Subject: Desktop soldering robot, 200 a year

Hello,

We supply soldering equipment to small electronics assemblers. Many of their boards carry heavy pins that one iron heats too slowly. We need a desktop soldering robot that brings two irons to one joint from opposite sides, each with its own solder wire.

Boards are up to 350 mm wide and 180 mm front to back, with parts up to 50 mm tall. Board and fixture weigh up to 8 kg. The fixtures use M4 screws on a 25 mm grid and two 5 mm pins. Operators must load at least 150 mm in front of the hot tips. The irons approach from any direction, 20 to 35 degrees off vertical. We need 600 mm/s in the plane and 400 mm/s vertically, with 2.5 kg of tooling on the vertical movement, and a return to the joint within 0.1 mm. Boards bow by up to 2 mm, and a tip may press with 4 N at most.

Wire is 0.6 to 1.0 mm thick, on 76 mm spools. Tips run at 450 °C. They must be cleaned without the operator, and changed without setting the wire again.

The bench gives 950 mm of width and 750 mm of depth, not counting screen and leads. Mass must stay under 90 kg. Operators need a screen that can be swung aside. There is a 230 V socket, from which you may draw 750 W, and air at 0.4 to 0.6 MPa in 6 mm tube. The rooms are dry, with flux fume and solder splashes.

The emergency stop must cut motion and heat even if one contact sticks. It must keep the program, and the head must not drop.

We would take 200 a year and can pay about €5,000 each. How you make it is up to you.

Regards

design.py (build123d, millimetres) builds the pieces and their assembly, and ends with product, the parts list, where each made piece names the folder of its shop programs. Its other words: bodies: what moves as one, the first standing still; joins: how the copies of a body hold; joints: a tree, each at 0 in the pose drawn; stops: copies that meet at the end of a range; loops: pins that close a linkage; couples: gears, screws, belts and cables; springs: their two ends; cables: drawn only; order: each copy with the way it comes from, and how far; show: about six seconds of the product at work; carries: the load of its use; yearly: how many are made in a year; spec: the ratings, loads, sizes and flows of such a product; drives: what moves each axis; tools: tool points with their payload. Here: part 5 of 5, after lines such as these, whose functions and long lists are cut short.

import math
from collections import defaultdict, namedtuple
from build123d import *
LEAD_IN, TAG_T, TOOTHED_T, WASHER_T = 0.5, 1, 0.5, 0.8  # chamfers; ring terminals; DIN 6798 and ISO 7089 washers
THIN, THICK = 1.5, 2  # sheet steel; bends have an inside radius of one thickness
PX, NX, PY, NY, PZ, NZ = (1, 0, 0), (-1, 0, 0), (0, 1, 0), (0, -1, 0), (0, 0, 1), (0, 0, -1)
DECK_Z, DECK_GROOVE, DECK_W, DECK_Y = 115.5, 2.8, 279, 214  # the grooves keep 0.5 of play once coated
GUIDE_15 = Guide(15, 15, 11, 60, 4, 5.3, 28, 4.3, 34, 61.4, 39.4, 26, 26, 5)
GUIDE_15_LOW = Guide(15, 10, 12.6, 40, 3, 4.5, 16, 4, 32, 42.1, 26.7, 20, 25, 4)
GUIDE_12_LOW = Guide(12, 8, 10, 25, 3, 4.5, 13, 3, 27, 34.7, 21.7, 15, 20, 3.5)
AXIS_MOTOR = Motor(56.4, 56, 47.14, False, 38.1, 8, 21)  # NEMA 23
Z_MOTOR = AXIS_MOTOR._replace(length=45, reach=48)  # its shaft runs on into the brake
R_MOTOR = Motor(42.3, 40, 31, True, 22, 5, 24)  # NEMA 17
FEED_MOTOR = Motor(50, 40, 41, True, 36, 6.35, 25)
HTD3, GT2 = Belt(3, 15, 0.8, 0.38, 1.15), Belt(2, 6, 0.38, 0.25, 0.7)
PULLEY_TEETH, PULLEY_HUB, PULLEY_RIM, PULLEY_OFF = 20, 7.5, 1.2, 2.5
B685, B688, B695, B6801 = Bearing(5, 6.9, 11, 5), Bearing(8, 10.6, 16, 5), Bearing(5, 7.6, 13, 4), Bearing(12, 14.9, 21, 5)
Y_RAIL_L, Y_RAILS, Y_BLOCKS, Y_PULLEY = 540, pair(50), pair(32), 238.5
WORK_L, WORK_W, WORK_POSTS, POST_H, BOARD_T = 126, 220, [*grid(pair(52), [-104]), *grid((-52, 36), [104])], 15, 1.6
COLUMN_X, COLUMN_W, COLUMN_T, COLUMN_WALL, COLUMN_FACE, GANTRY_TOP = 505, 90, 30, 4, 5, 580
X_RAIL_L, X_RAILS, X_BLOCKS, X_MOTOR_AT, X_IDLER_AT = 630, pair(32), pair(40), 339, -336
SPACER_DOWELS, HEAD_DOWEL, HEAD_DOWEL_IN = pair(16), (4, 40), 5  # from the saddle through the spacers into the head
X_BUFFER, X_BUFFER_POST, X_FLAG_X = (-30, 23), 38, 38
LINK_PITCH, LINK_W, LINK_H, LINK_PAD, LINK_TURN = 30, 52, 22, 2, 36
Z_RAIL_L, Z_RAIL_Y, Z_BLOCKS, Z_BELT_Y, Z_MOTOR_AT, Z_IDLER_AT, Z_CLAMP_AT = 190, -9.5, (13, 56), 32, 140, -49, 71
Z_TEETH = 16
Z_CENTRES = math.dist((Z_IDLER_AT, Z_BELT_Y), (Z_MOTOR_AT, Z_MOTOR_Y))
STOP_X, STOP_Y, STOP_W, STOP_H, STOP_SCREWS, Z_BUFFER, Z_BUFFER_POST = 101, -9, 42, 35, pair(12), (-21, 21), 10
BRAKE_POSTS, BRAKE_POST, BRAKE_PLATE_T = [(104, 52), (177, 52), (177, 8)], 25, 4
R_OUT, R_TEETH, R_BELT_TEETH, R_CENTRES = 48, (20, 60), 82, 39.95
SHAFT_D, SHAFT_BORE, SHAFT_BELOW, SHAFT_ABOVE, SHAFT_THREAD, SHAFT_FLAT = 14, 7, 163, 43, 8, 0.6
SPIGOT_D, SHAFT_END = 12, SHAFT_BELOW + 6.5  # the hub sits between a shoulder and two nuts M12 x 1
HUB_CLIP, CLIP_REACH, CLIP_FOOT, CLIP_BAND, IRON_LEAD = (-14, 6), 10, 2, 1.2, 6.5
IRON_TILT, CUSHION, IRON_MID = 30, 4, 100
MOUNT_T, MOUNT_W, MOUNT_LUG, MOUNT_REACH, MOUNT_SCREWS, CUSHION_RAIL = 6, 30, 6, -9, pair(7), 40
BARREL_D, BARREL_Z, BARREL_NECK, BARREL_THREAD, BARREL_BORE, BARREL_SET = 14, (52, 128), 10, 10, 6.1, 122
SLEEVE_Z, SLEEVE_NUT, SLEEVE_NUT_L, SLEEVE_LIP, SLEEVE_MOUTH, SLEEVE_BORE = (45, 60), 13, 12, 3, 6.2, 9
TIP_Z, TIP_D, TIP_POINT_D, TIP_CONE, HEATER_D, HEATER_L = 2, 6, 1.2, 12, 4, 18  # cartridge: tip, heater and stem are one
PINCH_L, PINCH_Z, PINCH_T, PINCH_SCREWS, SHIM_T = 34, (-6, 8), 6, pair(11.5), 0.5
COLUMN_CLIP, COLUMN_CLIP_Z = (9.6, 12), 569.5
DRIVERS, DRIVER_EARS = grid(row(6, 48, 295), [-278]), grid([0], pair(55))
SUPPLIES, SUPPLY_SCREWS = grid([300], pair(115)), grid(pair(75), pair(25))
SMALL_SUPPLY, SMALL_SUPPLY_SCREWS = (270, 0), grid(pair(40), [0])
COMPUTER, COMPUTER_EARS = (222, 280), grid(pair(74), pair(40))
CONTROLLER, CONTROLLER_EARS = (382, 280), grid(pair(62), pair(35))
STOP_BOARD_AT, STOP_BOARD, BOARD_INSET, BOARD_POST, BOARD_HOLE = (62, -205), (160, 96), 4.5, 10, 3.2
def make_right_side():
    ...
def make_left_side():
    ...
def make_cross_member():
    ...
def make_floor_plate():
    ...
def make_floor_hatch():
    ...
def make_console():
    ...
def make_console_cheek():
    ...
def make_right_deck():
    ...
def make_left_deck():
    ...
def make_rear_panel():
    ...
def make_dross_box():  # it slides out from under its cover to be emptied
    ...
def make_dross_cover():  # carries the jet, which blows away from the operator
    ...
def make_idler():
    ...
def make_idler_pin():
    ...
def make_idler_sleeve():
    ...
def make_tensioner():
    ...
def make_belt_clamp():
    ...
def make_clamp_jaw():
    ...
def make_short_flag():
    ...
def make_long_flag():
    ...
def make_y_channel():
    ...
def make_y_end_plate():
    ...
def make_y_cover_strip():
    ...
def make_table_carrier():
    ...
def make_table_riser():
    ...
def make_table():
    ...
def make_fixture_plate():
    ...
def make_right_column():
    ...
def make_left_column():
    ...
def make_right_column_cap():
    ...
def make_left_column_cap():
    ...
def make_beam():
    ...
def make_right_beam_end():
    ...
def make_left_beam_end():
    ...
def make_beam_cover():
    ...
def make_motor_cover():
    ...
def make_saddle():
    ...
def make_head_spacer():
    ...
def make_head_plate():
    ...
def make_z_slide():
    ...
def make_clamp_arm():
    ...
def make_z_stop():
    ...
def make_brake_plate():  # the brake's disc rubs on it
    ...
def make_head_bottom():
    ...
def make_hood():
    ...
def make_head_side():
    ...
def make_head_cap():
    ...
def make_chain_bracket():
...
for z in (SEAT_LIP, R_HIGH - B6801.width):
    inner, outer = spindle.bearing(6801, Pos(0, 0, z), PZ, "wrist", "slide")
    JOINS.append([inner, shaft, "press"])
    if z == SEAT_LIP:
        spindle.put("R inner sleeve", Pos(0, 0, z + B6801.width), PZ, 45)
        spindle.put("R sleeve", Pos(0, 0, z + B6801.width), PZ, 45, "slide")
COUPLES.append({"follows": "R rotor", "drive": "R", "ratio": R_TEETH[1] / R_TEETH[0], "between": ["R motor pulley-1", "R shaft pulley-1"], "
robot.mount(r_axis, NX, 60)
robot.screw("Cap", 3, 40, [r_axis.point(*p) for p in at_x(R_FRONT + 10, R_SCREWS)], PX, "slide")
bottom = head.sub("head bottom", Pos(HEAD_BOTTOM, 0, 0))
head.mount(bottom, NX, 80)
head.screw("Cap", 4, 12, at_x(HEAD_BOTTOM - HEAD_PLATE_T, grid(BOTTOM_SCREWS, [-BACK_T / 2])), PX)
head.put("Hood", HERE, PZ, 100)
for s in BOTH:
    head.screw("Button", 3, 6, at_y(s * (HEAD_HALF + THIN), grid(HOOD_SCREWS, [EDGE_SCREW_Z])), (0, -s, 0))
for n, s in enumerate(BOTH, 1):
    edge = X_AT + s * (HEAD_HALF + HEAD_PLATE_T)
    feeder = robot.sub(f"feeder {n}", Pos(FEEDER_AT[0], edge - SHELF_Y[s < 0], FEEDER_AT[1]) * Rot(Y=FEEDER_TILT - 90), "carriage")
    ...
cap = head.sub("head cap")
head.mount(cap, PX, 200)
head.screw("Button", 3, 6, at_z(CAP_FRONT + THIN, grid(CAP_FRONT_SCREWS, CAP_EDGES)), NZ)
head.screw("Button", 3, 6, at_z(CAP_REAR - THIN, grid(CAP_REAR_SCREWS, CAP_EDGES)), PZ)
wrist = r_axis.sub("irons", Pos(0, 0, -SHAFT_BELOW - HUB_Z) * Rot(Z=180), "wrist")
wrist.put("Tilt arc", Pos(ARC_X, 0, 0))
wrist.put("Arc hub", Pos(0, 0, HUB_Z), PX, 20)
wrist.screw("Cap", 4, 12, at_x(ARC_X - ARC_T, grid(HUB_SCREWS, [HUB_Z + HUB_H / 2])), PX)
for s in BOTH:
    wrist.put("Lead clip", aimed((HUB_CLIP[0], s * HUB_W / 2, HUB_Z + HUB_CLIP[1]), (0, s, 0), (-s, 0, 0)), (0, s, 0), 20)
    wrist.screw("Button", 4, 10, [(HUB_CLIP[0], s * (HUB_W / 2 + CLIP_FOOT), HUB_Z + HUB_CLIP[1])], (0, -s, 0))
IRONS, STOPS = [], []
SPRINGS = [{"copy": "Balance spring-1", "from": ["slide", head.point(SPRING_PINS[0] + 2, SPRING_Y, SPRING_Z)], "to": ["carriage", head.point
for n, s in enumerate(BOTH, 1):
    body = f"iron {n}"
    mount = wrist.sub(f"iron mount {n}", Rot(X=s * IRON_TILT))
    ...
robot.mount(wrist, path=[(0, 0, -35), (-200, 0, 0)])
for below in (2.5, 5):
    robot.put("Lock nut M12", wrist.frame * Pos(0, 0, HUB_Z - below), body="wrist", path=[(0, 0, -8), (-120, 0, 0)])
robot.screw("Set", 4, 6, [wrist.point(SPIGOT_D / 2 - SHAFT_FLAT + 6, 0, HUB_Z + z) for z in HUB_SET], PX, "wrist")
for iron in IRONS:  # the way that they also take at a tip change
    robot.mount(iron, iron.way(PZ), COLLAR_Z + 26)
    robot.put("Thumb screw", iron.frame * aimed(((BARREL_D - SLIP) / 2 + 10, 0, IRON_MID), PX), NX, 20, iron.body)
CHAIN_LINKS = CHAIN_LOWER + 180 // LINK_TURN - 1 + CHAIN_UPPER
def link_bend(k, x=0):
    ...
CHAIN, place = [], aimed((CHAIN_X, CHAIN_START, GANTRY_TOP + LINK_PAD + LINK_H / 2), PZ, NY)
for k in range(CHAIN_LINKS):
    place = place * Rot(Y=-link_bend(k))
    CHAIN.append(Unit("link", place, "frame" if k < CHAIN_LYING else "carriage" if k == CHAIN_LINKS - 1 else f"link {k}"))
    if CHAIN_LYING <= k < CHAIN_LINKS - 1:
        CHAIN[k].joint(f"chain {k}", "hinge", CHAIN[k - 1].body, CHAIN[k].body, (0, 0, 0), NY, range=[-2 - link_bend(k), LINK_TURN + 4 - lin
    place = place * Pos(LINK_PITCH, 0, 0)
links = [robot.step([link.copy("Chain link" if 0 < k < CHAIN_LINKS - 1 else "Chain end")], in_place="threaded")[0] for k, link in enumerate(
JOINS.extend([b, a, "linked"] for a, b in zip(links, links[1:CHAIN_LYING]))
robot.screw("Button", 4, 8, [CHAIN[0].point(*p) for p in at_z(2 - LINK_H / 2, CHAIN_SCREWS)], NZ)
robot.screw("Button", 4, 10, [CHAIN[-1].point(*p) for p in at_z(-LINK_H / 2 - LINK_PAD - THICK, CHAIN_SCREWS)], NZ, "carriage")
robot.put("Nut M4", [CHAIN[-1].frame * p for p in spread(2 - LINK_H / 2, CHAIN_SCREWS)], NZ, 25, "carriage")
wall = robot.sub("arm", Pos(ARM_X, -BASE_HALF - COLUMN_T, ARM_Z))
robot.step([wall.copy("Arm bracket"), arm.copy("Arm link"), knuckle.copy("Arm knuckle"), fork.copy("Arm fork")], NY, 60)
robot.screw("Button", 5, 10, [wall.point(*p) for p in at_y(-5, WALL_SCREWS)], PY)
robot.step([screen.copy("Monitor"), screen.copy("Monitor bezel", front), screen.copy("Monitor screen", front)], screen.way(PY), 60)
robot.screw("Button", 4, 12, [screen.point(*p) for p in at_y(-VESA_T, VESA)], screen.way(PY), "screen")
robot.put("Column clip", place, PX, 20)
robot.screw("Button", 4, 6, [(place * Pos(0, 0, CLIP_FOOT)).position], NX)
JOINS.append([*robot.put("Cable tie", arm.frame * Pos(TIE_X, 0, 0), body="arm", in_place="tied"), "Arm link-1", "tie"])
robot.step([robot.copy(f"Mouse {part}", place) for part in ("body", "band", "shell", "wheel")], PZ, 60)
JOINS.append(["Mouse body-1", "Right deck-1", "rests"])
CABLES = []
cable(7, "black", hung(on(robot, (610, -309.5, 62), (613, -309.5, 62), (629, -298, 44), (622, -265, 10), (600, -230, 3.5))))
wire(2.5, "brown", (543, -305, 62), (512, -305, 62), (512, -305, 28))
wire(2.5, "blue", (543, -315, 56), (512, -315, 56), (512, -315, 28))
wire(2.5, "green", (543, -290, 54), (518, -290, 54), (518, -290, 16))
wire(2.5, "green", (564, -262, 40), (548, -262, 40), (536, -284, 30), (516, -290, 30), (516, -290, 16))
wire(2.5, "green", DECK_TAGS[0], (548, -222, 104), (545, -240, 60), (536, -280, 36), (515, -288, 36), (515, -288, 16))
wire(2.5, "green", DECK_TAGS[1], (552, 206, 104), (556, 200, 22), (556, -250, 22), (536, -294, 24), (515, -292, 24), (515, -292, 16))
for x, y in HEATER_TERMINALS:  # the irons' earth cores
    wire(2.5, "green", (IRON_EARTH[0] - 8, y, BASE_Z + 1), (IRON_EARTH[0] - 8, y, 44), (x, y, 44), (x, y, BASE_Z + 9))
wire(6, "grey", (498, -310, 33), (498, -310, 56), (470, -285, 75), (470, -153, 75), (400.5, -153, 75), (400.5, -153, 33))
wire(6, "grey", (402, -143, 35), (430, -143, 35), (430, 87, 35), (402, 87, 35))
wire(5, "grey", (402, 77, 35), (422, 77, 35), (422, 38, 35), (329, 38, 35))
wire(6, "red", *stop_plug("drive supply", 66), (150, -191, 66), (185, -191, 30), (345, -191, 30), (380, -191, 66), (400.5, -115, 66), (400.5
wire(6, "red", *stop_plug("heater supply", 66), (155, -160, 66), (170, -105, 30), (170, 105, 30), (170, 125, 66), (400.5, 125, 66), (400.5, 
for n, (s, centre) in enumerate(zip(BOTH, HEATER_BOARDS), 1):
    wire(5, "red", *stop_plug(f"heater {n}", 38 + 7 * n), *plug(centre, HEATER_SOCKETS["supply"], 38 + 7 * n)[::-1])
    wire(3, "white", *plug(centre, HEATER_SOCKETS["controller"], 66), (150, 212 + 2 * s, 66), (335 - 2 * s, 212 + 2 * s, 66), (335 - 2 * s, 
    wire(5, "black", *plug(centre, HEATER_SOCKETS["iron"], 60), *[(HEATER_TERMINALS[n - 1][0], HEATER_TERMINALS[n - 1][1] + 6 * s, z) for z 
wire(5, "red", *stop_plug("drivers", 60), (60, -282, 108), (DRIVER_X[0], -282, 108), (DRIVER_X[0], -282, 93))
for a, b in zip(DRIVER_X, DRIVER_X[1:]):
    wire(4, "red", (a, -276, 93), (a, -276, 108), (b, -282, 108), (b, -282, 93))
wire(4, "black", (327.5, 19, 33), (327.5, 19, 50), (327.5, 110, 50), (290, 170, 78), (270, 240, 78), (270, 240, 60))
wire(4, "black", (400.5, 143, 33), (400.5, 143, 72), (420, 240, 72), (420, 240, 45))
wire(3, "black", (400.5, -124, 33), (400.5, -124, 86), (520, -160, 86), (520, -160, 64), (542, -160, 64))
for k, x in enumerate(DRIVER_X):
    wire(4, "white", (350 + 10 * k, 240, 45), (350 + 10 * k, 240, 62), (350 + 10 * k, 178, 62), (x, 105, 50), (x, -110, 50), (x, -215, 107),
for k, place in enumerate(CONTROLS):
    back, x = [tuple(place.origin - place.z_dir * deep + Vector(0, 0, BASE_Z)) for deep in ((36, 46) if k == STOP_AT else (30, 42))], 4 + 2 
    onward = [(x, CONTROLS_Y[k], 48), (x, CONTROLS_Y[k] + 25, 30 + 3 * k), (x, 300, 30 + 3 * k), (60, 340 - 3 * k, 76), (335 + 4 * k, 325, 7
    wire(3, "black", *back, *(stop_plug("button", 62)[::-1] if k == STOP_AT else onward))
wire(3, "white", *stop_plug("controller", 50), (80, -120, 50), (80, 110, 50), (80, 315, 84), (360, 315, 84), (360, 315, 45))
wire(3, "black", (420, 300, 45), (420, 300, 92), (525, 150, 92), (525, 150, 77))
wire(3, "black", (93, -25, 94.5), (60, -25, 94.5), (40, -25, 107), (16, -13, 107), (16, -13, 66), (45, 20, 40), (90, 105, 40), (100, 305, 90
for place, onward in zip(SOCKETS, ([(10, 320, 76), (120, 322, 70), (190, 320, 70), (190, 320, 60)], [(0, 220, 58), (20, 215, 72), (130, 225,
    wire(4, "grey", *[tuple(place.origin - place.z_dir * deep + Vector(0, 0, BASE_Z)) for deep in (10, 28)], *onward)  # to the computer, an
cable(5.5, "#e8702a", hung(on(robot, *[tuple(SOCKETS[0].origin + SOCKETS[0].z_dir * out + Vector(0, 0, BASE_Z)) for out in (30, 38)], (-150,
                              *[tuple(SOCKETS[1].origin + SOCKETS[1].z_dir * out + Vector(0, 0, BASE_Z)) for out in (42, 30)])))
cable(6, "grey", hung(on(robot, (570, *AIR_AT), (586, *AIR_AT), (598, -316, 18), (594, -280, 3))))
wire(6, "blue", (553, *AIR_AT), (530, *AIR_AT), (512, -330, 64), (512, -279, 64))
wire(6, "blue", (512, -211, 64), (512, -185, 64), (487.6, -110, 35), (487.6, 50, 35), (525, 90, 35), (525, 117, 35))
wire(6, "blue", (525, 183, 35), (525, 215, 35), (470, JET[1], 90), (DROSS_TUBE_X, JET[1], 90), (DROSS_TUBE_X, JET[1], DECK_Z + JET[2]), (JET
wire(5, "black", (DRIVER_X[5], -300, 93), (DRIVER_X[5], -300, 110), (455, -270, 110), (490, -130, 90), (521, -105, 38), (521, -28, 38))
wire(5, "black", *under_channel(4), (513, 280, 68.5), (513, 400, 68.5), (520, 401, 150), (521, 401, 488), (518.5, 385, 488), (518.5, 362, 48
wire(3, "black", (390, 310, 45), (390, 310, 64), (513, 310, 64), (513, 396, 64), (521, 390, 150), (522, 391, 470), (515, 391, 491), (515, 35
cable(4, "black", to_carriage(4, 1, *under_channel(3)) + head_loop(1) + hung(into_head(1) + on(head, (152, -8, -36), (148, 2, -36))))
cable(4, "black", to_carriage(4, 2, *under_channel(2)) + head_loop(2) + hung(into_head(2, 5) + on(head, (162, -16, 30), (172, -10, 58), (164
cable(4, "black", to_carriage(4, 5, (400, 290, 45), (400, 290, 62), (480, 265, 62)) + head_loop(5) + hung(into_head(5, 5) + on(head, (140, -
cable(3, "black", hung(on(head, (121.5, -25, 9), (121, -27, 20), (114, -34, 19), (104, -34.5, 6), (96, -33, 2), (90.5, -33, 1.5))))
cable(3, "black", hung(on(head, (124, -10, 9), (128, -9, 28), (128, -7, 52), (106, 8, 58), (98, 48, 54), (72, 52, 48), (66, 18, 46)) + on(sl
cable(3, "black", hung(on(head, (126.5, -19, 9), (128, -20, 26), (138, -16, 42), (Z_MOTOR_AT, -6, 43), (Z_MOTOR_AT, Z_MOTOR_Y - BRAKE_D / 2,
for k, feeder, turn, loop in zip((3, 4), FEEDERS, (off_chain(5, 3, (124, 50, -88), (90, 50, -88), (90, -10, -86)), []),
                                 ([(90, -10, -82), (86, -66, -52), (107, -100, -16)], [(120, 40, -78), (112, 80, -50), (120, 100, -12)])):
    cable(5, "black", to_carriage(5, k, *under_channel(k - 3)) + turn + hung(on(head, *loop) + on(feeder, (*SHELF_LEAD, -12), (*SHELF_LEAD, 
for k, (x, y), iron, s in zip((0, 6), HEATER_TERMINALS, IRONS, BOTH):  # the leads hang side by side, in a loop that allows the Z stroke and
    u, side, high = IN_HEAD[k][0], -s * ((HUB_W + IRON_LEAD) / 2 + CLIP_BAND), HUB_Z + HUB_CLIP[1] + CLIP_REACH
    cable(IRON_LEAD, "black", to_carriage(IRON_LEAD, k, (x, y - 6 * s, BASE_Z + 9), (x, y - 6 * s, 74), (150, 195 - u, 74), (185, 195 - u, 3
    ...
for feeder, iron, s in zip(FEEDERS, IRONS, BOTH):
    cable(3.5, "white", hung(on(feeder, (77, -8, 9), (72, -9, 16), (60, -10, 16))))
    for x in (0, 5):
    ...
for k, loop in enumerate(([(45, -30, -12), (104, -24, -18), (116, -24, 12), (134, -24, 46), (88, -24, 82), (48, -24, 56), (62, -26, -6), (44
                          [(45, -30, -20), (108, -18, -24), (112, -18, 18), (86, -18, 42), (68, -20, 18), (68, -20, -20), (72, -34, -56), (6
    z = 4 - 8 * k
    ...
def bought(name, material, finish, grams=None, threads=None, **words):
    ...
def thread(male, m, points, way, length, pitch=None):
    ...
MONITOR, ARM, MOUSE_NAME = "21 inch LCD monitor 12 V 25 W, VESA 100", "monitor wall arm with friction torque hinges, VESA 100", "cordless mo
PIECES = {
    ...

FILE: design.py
    "Mouse wheel": bought(MOUSE_NAME, "ABS", "dark grey plastic"),
    "Work board": bought("customer's circuit board", "FR4", "#1d6b5e plastic", prop=True),
}
PIECES["R shaft"]["threads"] = thread(True, B6801.bore, [(0, 0, SHAFT_ABOVE)], NZ, SHAFT_THREAD, 1) + thread(True, SPIGOT_D, [(0, 0, -SHAFT_END)], PZ, SHAFT_THREAD, 1)
PIECES["Iron barrel"]["threads"] = thread(True, BARREL_THREAD, [(0, 0, BARREL_Z[0])], PZ, BARREL_NECK - 1.5, 1)
PIECES["Tip sleeve"]["threads"] = thread(False, BARREL_THREAD, [(0, 0, SLEEVE_Z[1])], NZ, BARREL_NECK, 1)

def travel(start, end, **others):
    """Runs the carriage from start to end while the chain rolls, and other axes from their first value to their second."""
    count = round(abs(end - start) / (2 * LINK_PITCH))
    steps = []
    for share in [(k + 1) / count for k in range(count)]:
        x = start + (end - start) * share
        chain = {f"chain {k}": link_bend(k, x) - link_bend(k) for k in range(CHAIN_LINKS) if link_bend(k, start) != link_bend(k, end)}
        steps.append({"move": {"X": x, **{name: a + (b - a) * share for name, (a, b) in others.items()}, **chain}, "seconds": 0.3, "steady": count > 1})
    return steps


def solder(n):
    """Down until the tips touch the board and on into the cushions; feeds 12 mm of wire, and lifts."""
    tilt = math.radians(IRON_TILT)
    touch = WORK_Z + BOARD_T - (wrist.point(0, 0, 0)[2] + TIP_Z * math.cos(tilt) - TIP_POINT_D / 2 * math.sin(tilt))

    def pressed(by, seconds):
        return {"move": {"Z": round(touch - by * math.cos(tilt), 2), "cushion 1": by, "cushion 2": by}, "seconds": seconds}

    return [pressed(0, 0.3), pressed(1, 0.1), {"move": {"feed 1": 45 * n, "feed 2": 45 * n}, "seconds": 0.5}, pressed(0, 0.1), {"move": {"Z": -20}, "seconds": 0.3}]


SHOW = [*travel(0, -180, Y=(0, 255)), *solder(-1), *travel(-180, -240, Y=(255, 285), R=(0, 90)), *solder(-2),
        *travel(-240, -180, Y=(285, 315), R=(90, 0)), *solder(-3), *travel(-180, 0, Y=(315, 0), Z=(-20, 0)),
        {"move": {"Z": DECK_Z + JET[2] - TIP_Z - wrist.point(0, 0, 0)[2]}, "seconds": 0.4}, {"move": {"Z": 0}, "seconds": 0.4}]


def copies(name, piece):
    return [place * piece for place in PLACES[name]]


def screws(name):
    return copies(name, make_screw(*SCREW_SIZES[name]))


if __name__ == "__main__":
    assembly = Compound(children=[
        *copies("Right side", make_right_side()),  # Right side
        *copies("Left side", make_left_side()),  # Left side
        *copies("Console", make_console()),  # Console
        *copies("Y channel", make_y_channel()),  # Y channel
        *copies("Right column", make_right_column()),  # Right column
        *copies("Left column", make_left_column()),  # Left column
        *copies("Beam", make_beam()),  # Beam
        *copies("Beam cover", make_beam_cover()),  # Beam cover
        *copies("Y end plate", make_y_end_plate()),  # Y end plate
        *copies("Right beam end", make_right_beam_end()),  # Right beam end
        *copies("Left beam end", make_left_beam_end()),  # Left beam end
        *copies("Head side", make_head_side()),  # Head side
        *copies("Cross member", make_cross_member()),  # Cross member
        *copies("Idler", make_idler()),  # Idler
        *copies("Tensioner", make_tensioner()),  # Tensioner
        *copies("Belt clamp", make_belt_clamp()),  # Belt clamp
        *copies("Clamp jaw", make_clamp_jaw()),  # Clamp jaw
        *copies("Table carrier", make_table_carrier()),  # Table carrier
        *copies("Table riser", make_table_riser()),  # Table riser
        *copies("Table", make_table()),  # Table
        *copies("Saddle", make_saddle()),  # Saddle
        *copies("Head spacer", make_head_spacer()),  # Head spacer
        *copies("Head plate", make_head_plate()),  # Head plate
        *copies("Z slide", make_z_slide()),  # Z slide
        *copies("Z stop", make_z_stop()),  # Z stop
        *copies("Head bottom", make_head_bottom()),  # Head bottom
        *copies("R housing", make_r_housing()),  # R housing
        *copies("Arc hub", make_arc_hub()),  # Arc hub
        *copies("Tilt arc", make_tilt_arc()),  # Tilt arc
        *copies("Iron mount", make_iron_mount()),  # Iron mount
        *copies("Iron holder", make_iron_holder()),  # Iron holder
        *copies("Needle link", make_needle_link()),  # Needle link
        *copies("Feeder shelf", make_feeder_shelf()),  # Feeder shelf
        *copies("Feeder plate", make_feeder_plate()),  # Feeder plate
        *copies("Pinch slide", make_pinch_slide()),  # Pinch slide
        *copies("Gap bar", make_gap_bar()),  # Gap bar
        *copies("Guide block", make_guide_block()),  # Guide block
        *copies("Spool pin", make_spool_pin()),  # Spool pin
        *copies("Spool latch", make_spool_latch()),  # Spool latch
        *copies("Fixture plate", make_fixture_plate()),  # Fixture plate
        *copies("Console cheek", make_console_cheek()),  # Console cheek
        *copies("Right deck", make_right_deck()),  # Right deck
        *copies("Left deck", make_left_deck()),  # Left deck
        *copies("Rear panel", make_rear_panel()),  # Rear panel
        *copies("Y cover strip", make_y_cover_strip()),  # Y cover strip
        *copies("Right column cap", make_right_column_cap()),  # Right column cap
        *copies("Left column cap", make_left_column_cap()),  # Left column cap
        *copies("Motor cover", make_motor_cover()),  # Motor cover
        *copies("Hood", make_hood()),  # Hood
        *copies("Head cap", make_head_cap()),  # Head cap
        *copies("Chain bracket", make_chain_bracket()),  # Chain bracket
        *copies("Floor hatch", make_floor_hatch()),  # Floor hatch
        *copies("Dross box", make_dross_box()),  # Dross box
        *copies("Dross cover", make_dross_cover()),  # Dross cover
        *copies("Short flag", make_short_flag()),  # Short flag
        *copies("Long flag", make_long_flag()),  # Long flag
        *copies("R flag", make_r_flag()),  # R flag
        *copies("R retainer", make_r_retainer()),  # R retainer
        *copies("Clamp arm", make_clamp_arm()),  # Clamp arm
        *copies("Cushion stop", make_cushion_stop()),  # Cushion stop
        *copies("Floor plate", make_floor_plate()),  # Floor plate
        *copies("Brake plate", make_brake_plate()),  # Brake plate
        *copies("Idler sleeve", make_idler_sleeve()),  # Idler sleeve
        *copies("R sleeve", make_r_sleeve()),  # R sleeve
        *copies("R inner sleeve", make_r_inner_sleeve()),  # R inner sleeve
        *copies("R spacer", make_r_spacer()),  # R spacer
        *copies("Iron barrel", make_iron_barrel()),  # Iron barrel
        *copies("Tip sleeve", make_tip_sleeve()),  # Tip sleeve
        *copies("Needle swivel", make_needle_swivel()),  # Needle swivel
        *copies("Feed pinion", make_feed_pinion()),  # Feed pinion
        *copies("Idler pin", make_idler_pin()),  # Idler pin
        *copies("R shaft", make_r_shaft()),  # R shaft
        *copies("Wire needle", make_wire_needle()),  # Wire needle
        *copies("Guide tube", make_guide_tube()),  # Guide tube
        *copies("Inlet tube", make_inlet_tube()),  # Inlet tube
        *copies("Feed roller", make_feed_roller()),  # Feed roller
        *copies("Feed gear", make_feed_gear()),  # Feed gear
        *copies("Balance spring", make_balance_spring()),  # Balance spring
        *copies("Cushion spring", make_cushion_spring()),  # Cushion spring
        *copies("Gear cover", make_gear_cover()),  # Gear cover
        *copies("Heater board", make_heater_board()),  # Heater board
        *copies("Stop board", make_stop_board()),  # Stop board
        *copies("Y rail", make_rail(GUIDE_15, Y_RAIL_L)),  # Y rail
        *copies("Y block", make_block(GUIDE_15)),  # Y block
        *copies("X rail", make_rail(GUIDE_15_LOW, X_RAIL_L)),  # X rail
        *copies("X block", make_block(GUIDE_15_LOW)),  # X block
        *copies("Z rail", make_rail(GUIDE_15_LOW, Z_RAIL_L)),  # Z rail
        *copies("Z block", make_block(GUIDE_15_LOW)),  # Z block
        *copies("Cushion rail", make_rail(GUIDE_12_LOW, CUSHION_RAIL)),  # Cushion rail
        *copies("Cushion block", make_block(GUIDE_12_LOW)),  # Cushion block
        *copies("Axis motor", make_motor(AXIS_MOTOR)),  # Axis motor
        *copies("Axis motor shaft", make_motor_shaft(AXIS_MOTOR)),  # Axis motor shaft
        *copies("Z motor", make_motor(Z_MOTOR)),  # Z motor
        *copies("Z motor shaft", make_keyed_shaft()),  # Z motor shaft
        *copies("Z brake", make_brake()),  # Z brake
        *copies("Z brake disc", make_brake_disc()),  # Z brake disc
        *copies("Brake key", make_brake_key()),  # Brake key
        *copies("R motor", make_motor(R_MOTOR)),  # R motor
        *copies("R motor shaft", make_motor_shaft(R_MOTOR)),  # R motor shaft
        *copies("Feed motor", make_motor(FEED_MOTOR)),  # Feed motor
        *copies("Feed motor shaft", make_motor_shaft(FEED_MOTOR)),  # Feed motor shaft
        *copies("Drive pulley", make_pulley(HTD3, PULLEY_TEETH, AXIS_MOTOR.shaft, 17, 4)),  # Drive pulley
        *copies("Z pulley", make_pulley(HTD3, Z_TEETH, AXIS_MOTOR.shaft, 17, 4)),  # Z pulley
        *copies("R motor pulley", make_pulley(GT2, R_TEETH[0], R_MOTOR.shaft, 14, 3)),  # R motor pulley
        *copies("R shaft pulley", make_pulley(GT2, R_TEETH[1], SHAFT_D, 23, 3)),  # R shaft pulley
        *copies("Y belt", make_belt(HTD3, [PULLEY_TEETH] * 2, 2 * Y_PULLEY)),  # Y belt
        *copies("X belt", make_belt(HTD3, [PULLEY_TEETH] * 2, X_MOTOR_AT - X_IDLER_AT)),  # X belt
        *copies("Z belt", make_belt(HTD3, (PULLEY_TEETH, Z_TEETH), Z_CENTRES)),  # Z belt
        *copies("R belt", make_belt(GT2, R_TEETH, R_CENTRES)),  # R belt
        *copies("Bearing 685 inner", make_inner_ring(B685)),  # Bearing 685 inner
        *copies("Bearing 685 outer", make_outer_ring(B685)),  # Bearing 685 outer
        *copies("Bearing 688 inner", make_inner_ring(B688)),  # Bearing 688 inner
        *copies("Bearing 688 outer", make_outer_ring(B688)),  # Bearing 688 outer
        *copies("Bearing 695 inner", make_inner_ring(B695)),  # Bearing 695 inner
        *copies("Bearing 695 outer", make_outer_ring(B695)),  # Bearing 695 outer
        *copies("Bearing 6801 inner", make_inner_ring(B6801)),  # Bearing 6801 inner
        *copies("Bearing 6801 outer", make_outer_ring(B6801)),  # Bearing 6801 outer
        *copies("Nut M4", make_nut(4, 7, 3.2)),  # Nut M4
        *copies("Clinch nut M3", make_clinch_nut(3)),  # Clinch nut M3
        *copies("Clinch nut M4", make_clinch_nut(4)),  # Clinch nut M4
        *copies("Clinch nut M5", make_clinch_nut(5)),  # Clinch nut M5
        *copies("Toothed washer", ring(4.3, 8, TOOTHED_T)),  # Toothed washer
        *copies("Earth stud", make_earth_stud()),  # Earth stud
        *copies("Column sleeve", ring(4.2, 6, COLUMN_T - COLUMN_WALL - COLUMN_FACE)),  # Column sleeve
        *copies("Dowel", make_dowel(5, 12)),  # Dowel
        *copies("Head dowel", make_dowel(*HEAD_DOWEL)),  # Head dowel
        *copies("Washer M4", ring(4.3, 9, WASHER_T)),  # Washer M4
        *copies("Idler washer", ring(3.2, 6, SHIM_T)),  # Idler washer
        *copies("Spring post", make_spring_post()),  # Spring post
        *copies("Lead clip", make_lead_clip(IRON_LEAD, CLIP_REACH)),  # Lead clip
        *copies("Column clip", make_lead_clip(*COLUMN_CLIP)),  # Column clip
        *copies("Lock nut M12", make_nut(12, 15, 2.5)),  # Lock nut M12
        *copies("Panel nut M19", make_nut(19, 22, 2.5)),  # Panel nut M19
        *copies("Panel nut M22", make_nut(22, 26, 2.5)),  # Panel nut M22
        *copies("Slot nut", make_slot_nut()),  # Slot nut
        *copies("Shim", ring(5.1, 7.5, SHIM_T)),  # Shim
        *copies("Thumb screw", make_thumb_screw()),  # Thumb screw
        *copies("Board standoff", make_standoff(3, 5.5, BOARD_POST, 5)),  # Board standoff
        *copies("Work post", make_standoff(3, 10, POST_H, 4)),  # Work post
        *copies("Buffer post", make_standoff(4, 8, X_BUFFER_POST, 8)),  # Buffer post
        *copies("Z buffer post", make_standoff(4, 8, Z_BUFFER_POST, 6)),  # Z buffer post
        *copies("Brake post", make_standoff(4, 8, BRAKE_POST, 8)),  # Brake post
        *copies("Buffer", make_buffer()),  # Buffer
        *copies("Foot", make_foot()),  # Foot
        *copies("Hole plug", make_hole_plug(COLUMN_FACE)),  # Hole plug
        *copies("Deck plug", make_hole_plug(THICK)),  # Deck plug
        *copies("Channel grommet", make_grommet(*GROMMETS["Channel grommet"])),  # Channel grommet
        *copies("Deck grommet", make_grommet(*GROMMETS["Deck grommet"])),  # Deck grommet
        *copies("Column grommet", make_oval_grommet()),  # Column grommet
        *copies("Plate grommet", make_grommet(*GROMMETS["Plate grommet"])),  # Plate grommet
        *copies("Shelf grommet", make_grommet(*GROMMETS["Shelf grommet"])),  # Shelf grommet
        *copies("Side grommet", make_grommet(*GROMMETS["Side grommet"])),  # Side grommet
        *copies("Head grommet", make_grommet(*GROMMETS["Head grommet"])),  # Head grommet
        *copies("Chain link", make_chain_link()),  # Chain link
        *copies("Chain end", make_chain_link(end=True)),  # Chain end
        *copies("Cable tie", make_cable_tie()),  # Cable tie
        *copies("Home switch", make_home_switch()),  # Home switch
        *copies("Wire switch", make_wire_switch()),  # Wire switch
        *copies("Iron tip", make_iron_tip()),  # Iron tip
        *copies("Heater", make_heater()),  # Heater
        *copies("Heater stem", make_heater_stem()),  # Heater stem
        *copies("Iron socket", make_iron_socket()),  # Iron socket
        *copies("Push button", make_push_button()),  # Push button
        *copies("Stop switch", make_stop_body()),  # Stop switch
        *copies("Stop mushroom", make_stop_head()),  # Stop mushroom
        *copies("Network socket", make_network_socket()),  # Network socket
        *copies("Network plug", make_network_plug()),  # Network plug
        *copies("Mains inlet", make_mains_inlet()),  # Mains inlet
        *copies("Mains plug", make_mains_plug()),  # Mains plug
        *copies("Terminal strip", make_terminal_strip()),  # Terminal strip
        *copies("Loom bush", make_loom_bush()),  # Loom bush
        *copies("Beam bush", make_beam_bush()),  # Beam bush
        *copies("Terminal block", make_terminal_block()),  # Terminal block
        *copies("Earth tag", make_earth_tag()),  # Earth tag
        *copies("Fan", make_fan()),  # Fan
        *copies("Supply 24 V", make_supply(215, 115, SUPPLY_SCREWS, 4)),  # Supply 24 V
        *copies("Supply 12 V", make_supply(129, 97, SMALL_SUPPLY_SCREWS, 3)),  # Supply 12 V
        *copies("Stepper driver", cased((34, 100, 68), (34, 118), DRIVER_EARS, 0)),  # Stepper driver
        *copies("Driver terminals", make_plug_row(12)),  # Driver terminals
        *copies("Computer", cased((136, 115, 45), (160, 115), COMPUTER_EARS, 9)),  # Computer
        *copies("Motion controller", cased((112, 100, 30), (134, 100), CONTROLLER_EARS, 0)),  # Motion controller
        *copies("Cable duct", make_duct()),  # Cable duct
        *copies("Air regulator", make_regulator()),  # Air regulator

        *copies("Air valve", make_air_valve()),  # Air valve
        *copies("Air inlet", make_air_fitting(12, 14)),  # Air inlet
        *copies("Air jet", make_air_fitting(5, 4)),  # Air jet
        *copies("Wire wool", make_wire_wool()),  # Wire wool
        *copies("Arm bracket", make_arm_bracket()),  # Arm bracket
        *copies("Arm link", make_arm_link()),  # Arm link
        *copies("Arm knuckle", make_arm_knuckle()),  # Arm knuckle
        *copies("Arm fork", make_arm_fork()),  # Arm fork
        *copies("Monitor", make_monitor()),  # Monitor
        *copies("Monitor bezel", make_monitor_bezel()),  # Monitor bezel
        *copies("Monitor screen", make_monitor_screen()),  # Monitor screen
        *copies("Mouse body", make_mouse(0)),  # Mouse body
        *copies("Mouse band", make_mouse(1)),  # Mouse band
        *copies("Mouse shell", make_mouse(2)),  # Mouse shell
        *copies("Mouse wheel", make_mouse_wheel()),  # Mouse wheel
        *copies("Work board", make_work_board()),  # Work board
        *screws("Button screw M3x5"),  # Button screw M3x5
        *screws("Button screw M3x6"),  # Button screw M3x6
        *screws("Button screw M3x8"),  # Button screw M3x8
        *screws("Button screw M3x10"),  # Button screw M3x10
        *screws("Button screw M3x12"),  # Button screw M3x12
        *screws("Button screw M3x20"),  # Button screw M3x20
        *screws("Button screw M4x6"),  # Button screw M4x6
        *screws("Button screw M4x8"),  # Button screw M4x8
        *screws("Button screw M4x10"),  # Button screw M4x10
        *screws("Button screw M4x12"),  # Button screw M4x12
        *screws("Button screw M4x16"),  # Button screw M4x16
        *screws("Button screw M4x30"),  # Button screw M4x30
        *screws("Button screw M5x10"),  # Button screw M5x10
        *screws("Button screw M5x16"),  # Button screw M5x16
        *screws("Cap screw M2x16"),  # Cap screw M2x16
        *screws("Cap screw M3x8"),  # Cap screw M3x8
        *screws("Cap screw M3x12"),  # Cap screw M3x12
        *screws("Cap screw M3x20"),  # Cap screw M3x20
        *screws("Cap screw M3x30"),  # Cap screw M3x30
        *screws("Cap screw M3x35"),  # Cap screw M3x35
        *screws("Cap screw M3x40"),  # Cap screw M3x40
        *screws("Cap screw M4x10"),  # Cap screw M4x10
        *screws("Cap screw M4x12"),  # Cap screw M4x12
        *screws("Cap screw M4x16"),  # Cap screw M4x16
        *screws("Cap screw M4x25"),  # Cap screw M4x25
        *screws("Cap screw M4x45"),  # Cap screw M4x45
        *screws("Cap screw M5x16"),  # Cap screw M5x16
        *screws("Cap screw M5x30"),  # Cap screw M5x30
        *screws("Cap screw M6x12"),  # Cap screw M6x12
        *screws("Cap screw M6x16"),  # Cap screw M6x16
        *screws("Set screw M3x3"),  # Set screw M3x3
        *screws("Set screw M3x5"),  # Set screw M3x5
        *screws("Set screw M4x5"),  # Set screw M4x5
        *screws("Set screw M4x6"),  # Set screw M4x6
        *screws("Set screw M4x10"),  # Set screw M4x10
        *screws("Sunk screw M4x12"),  # Sunk screw M4x12
        *screws("Sunk screw M4x40"),  # Sunk screw M4x40
        *screws("Sunk screw M4x50"),  # Sunk screw M4x50
    ])

product = {
    "name": "Desktop soldering robot, double head",
    "yearly": 200,
    "pieces": PIECES,
    "bodies": dict(BODIES),
    "joins": JOINS,
    "joints": JOINTS,
    "stops": STOPS,
    "loops": [{"between": [CHAIN[-2].body, "carriage"], "at": CHAIN[-1].point(0, 0, 0), "axis": PX}],
    "couples": COUPLES,
    "springs": SPRINGS,
    # Peak is the holding torque through the gearing (pitch radius 9.55 mm on X and Y, 7.64 on Z); rated is half of it.
    # The Z brake holds 131 N at the belt; slide and payload weigh 41 N.
    "drives": [{"joint": "Y", "by": ["Axis motor-1", "Axis motor shaft-1"], "rated": 62, "peak": 125, "speed": 600},
               {"joint": "X", "by": ["Axis motor-2", "Axis motor shaft-2"], "rated": 62, "peak": 125, "speed": 600},
               {"joint": "Z", "by": ["Z motor-1", "Z motor shaft-1"], "rated": 52, "peak": 104, "speed": 400, "brake": True},
               {"joint": "R", "by": ["R motor-1", "R motor shaft-1"], "rated": 0.6, "peak": 1.2, "speed": 360},
               *[{"joint": f"feed {n}", "by": [f"Feed motor-{n}", f"Feed motor shaft-{n}"], "rated": 0.33, "peak": 0.66, "speed": 190} for n in (1, 2)]],
    "tools": [{"on": "Arc hub-1", "at": wrist.point(0, 0, 0), "payload_kg": 2.5}, {"on": "Table-1", "at": [*TABLE_AT[0], TABLE_TOP], "payload_kg": 8}],
    # Drive rail, 24 V 14.6 A, right supply: fan, and through relays K4 and K1 of the stop board, after a precharge, six drivers of 4.2 A, front to rear:
    #   feeders 1 and 2 (1.5 A), R (1.7 A) and Z (2.8 A), each by its own lead in the chain; X (2.8 A) through the left column; Y (2.8 A) direct.
    #   The Z brake (0.4 A) is fed from the stop loop, through the controller's brake contact and two cores of the head's switch lead.
    # Heater rail, 24 V 14.6 A, left supply: motion controller, and through relays K5 and K2 two heater boards of 6.3 A. Each iron has its own lead
    #   (2 x 0.75 mm2, thermocouple pair, earth) from its terminal block, where the earth core goes to a screw in the floor.
    #   On each board a second switch in series latches the heater off at 560 C, or when the thermocouple is open or shorted.
    # 12 V 8.5 A, middle supply: computer, and monitor by its lead along the beam; these stay live at a stop.
    # Controller inputs: five buttons and the X and Y switches direct, Z and R switches by the head's terminal block, wire switches in the feeders' leads,
    #   and the stop board's three signals, without which it gives no reset.
    # Controller outputs: step and direction, heater set points, reset and main contact of the stop board, brake, air valve. Each contact of the stop button opens one relay in each rail.
    "cables": CABLES,
    "order": robot.steps,
    "show": SHOW,
    "carries": [{"on": ["Fixture plate-1"], "newtons": 80}],
    "spec": {"grams": 78000, "volts": 230, "watts": 750, "hot": {"Heater-1": 450, "Heater-2": 450, "Heater stem-1": 60, "Heater stem-2": 60}},
}
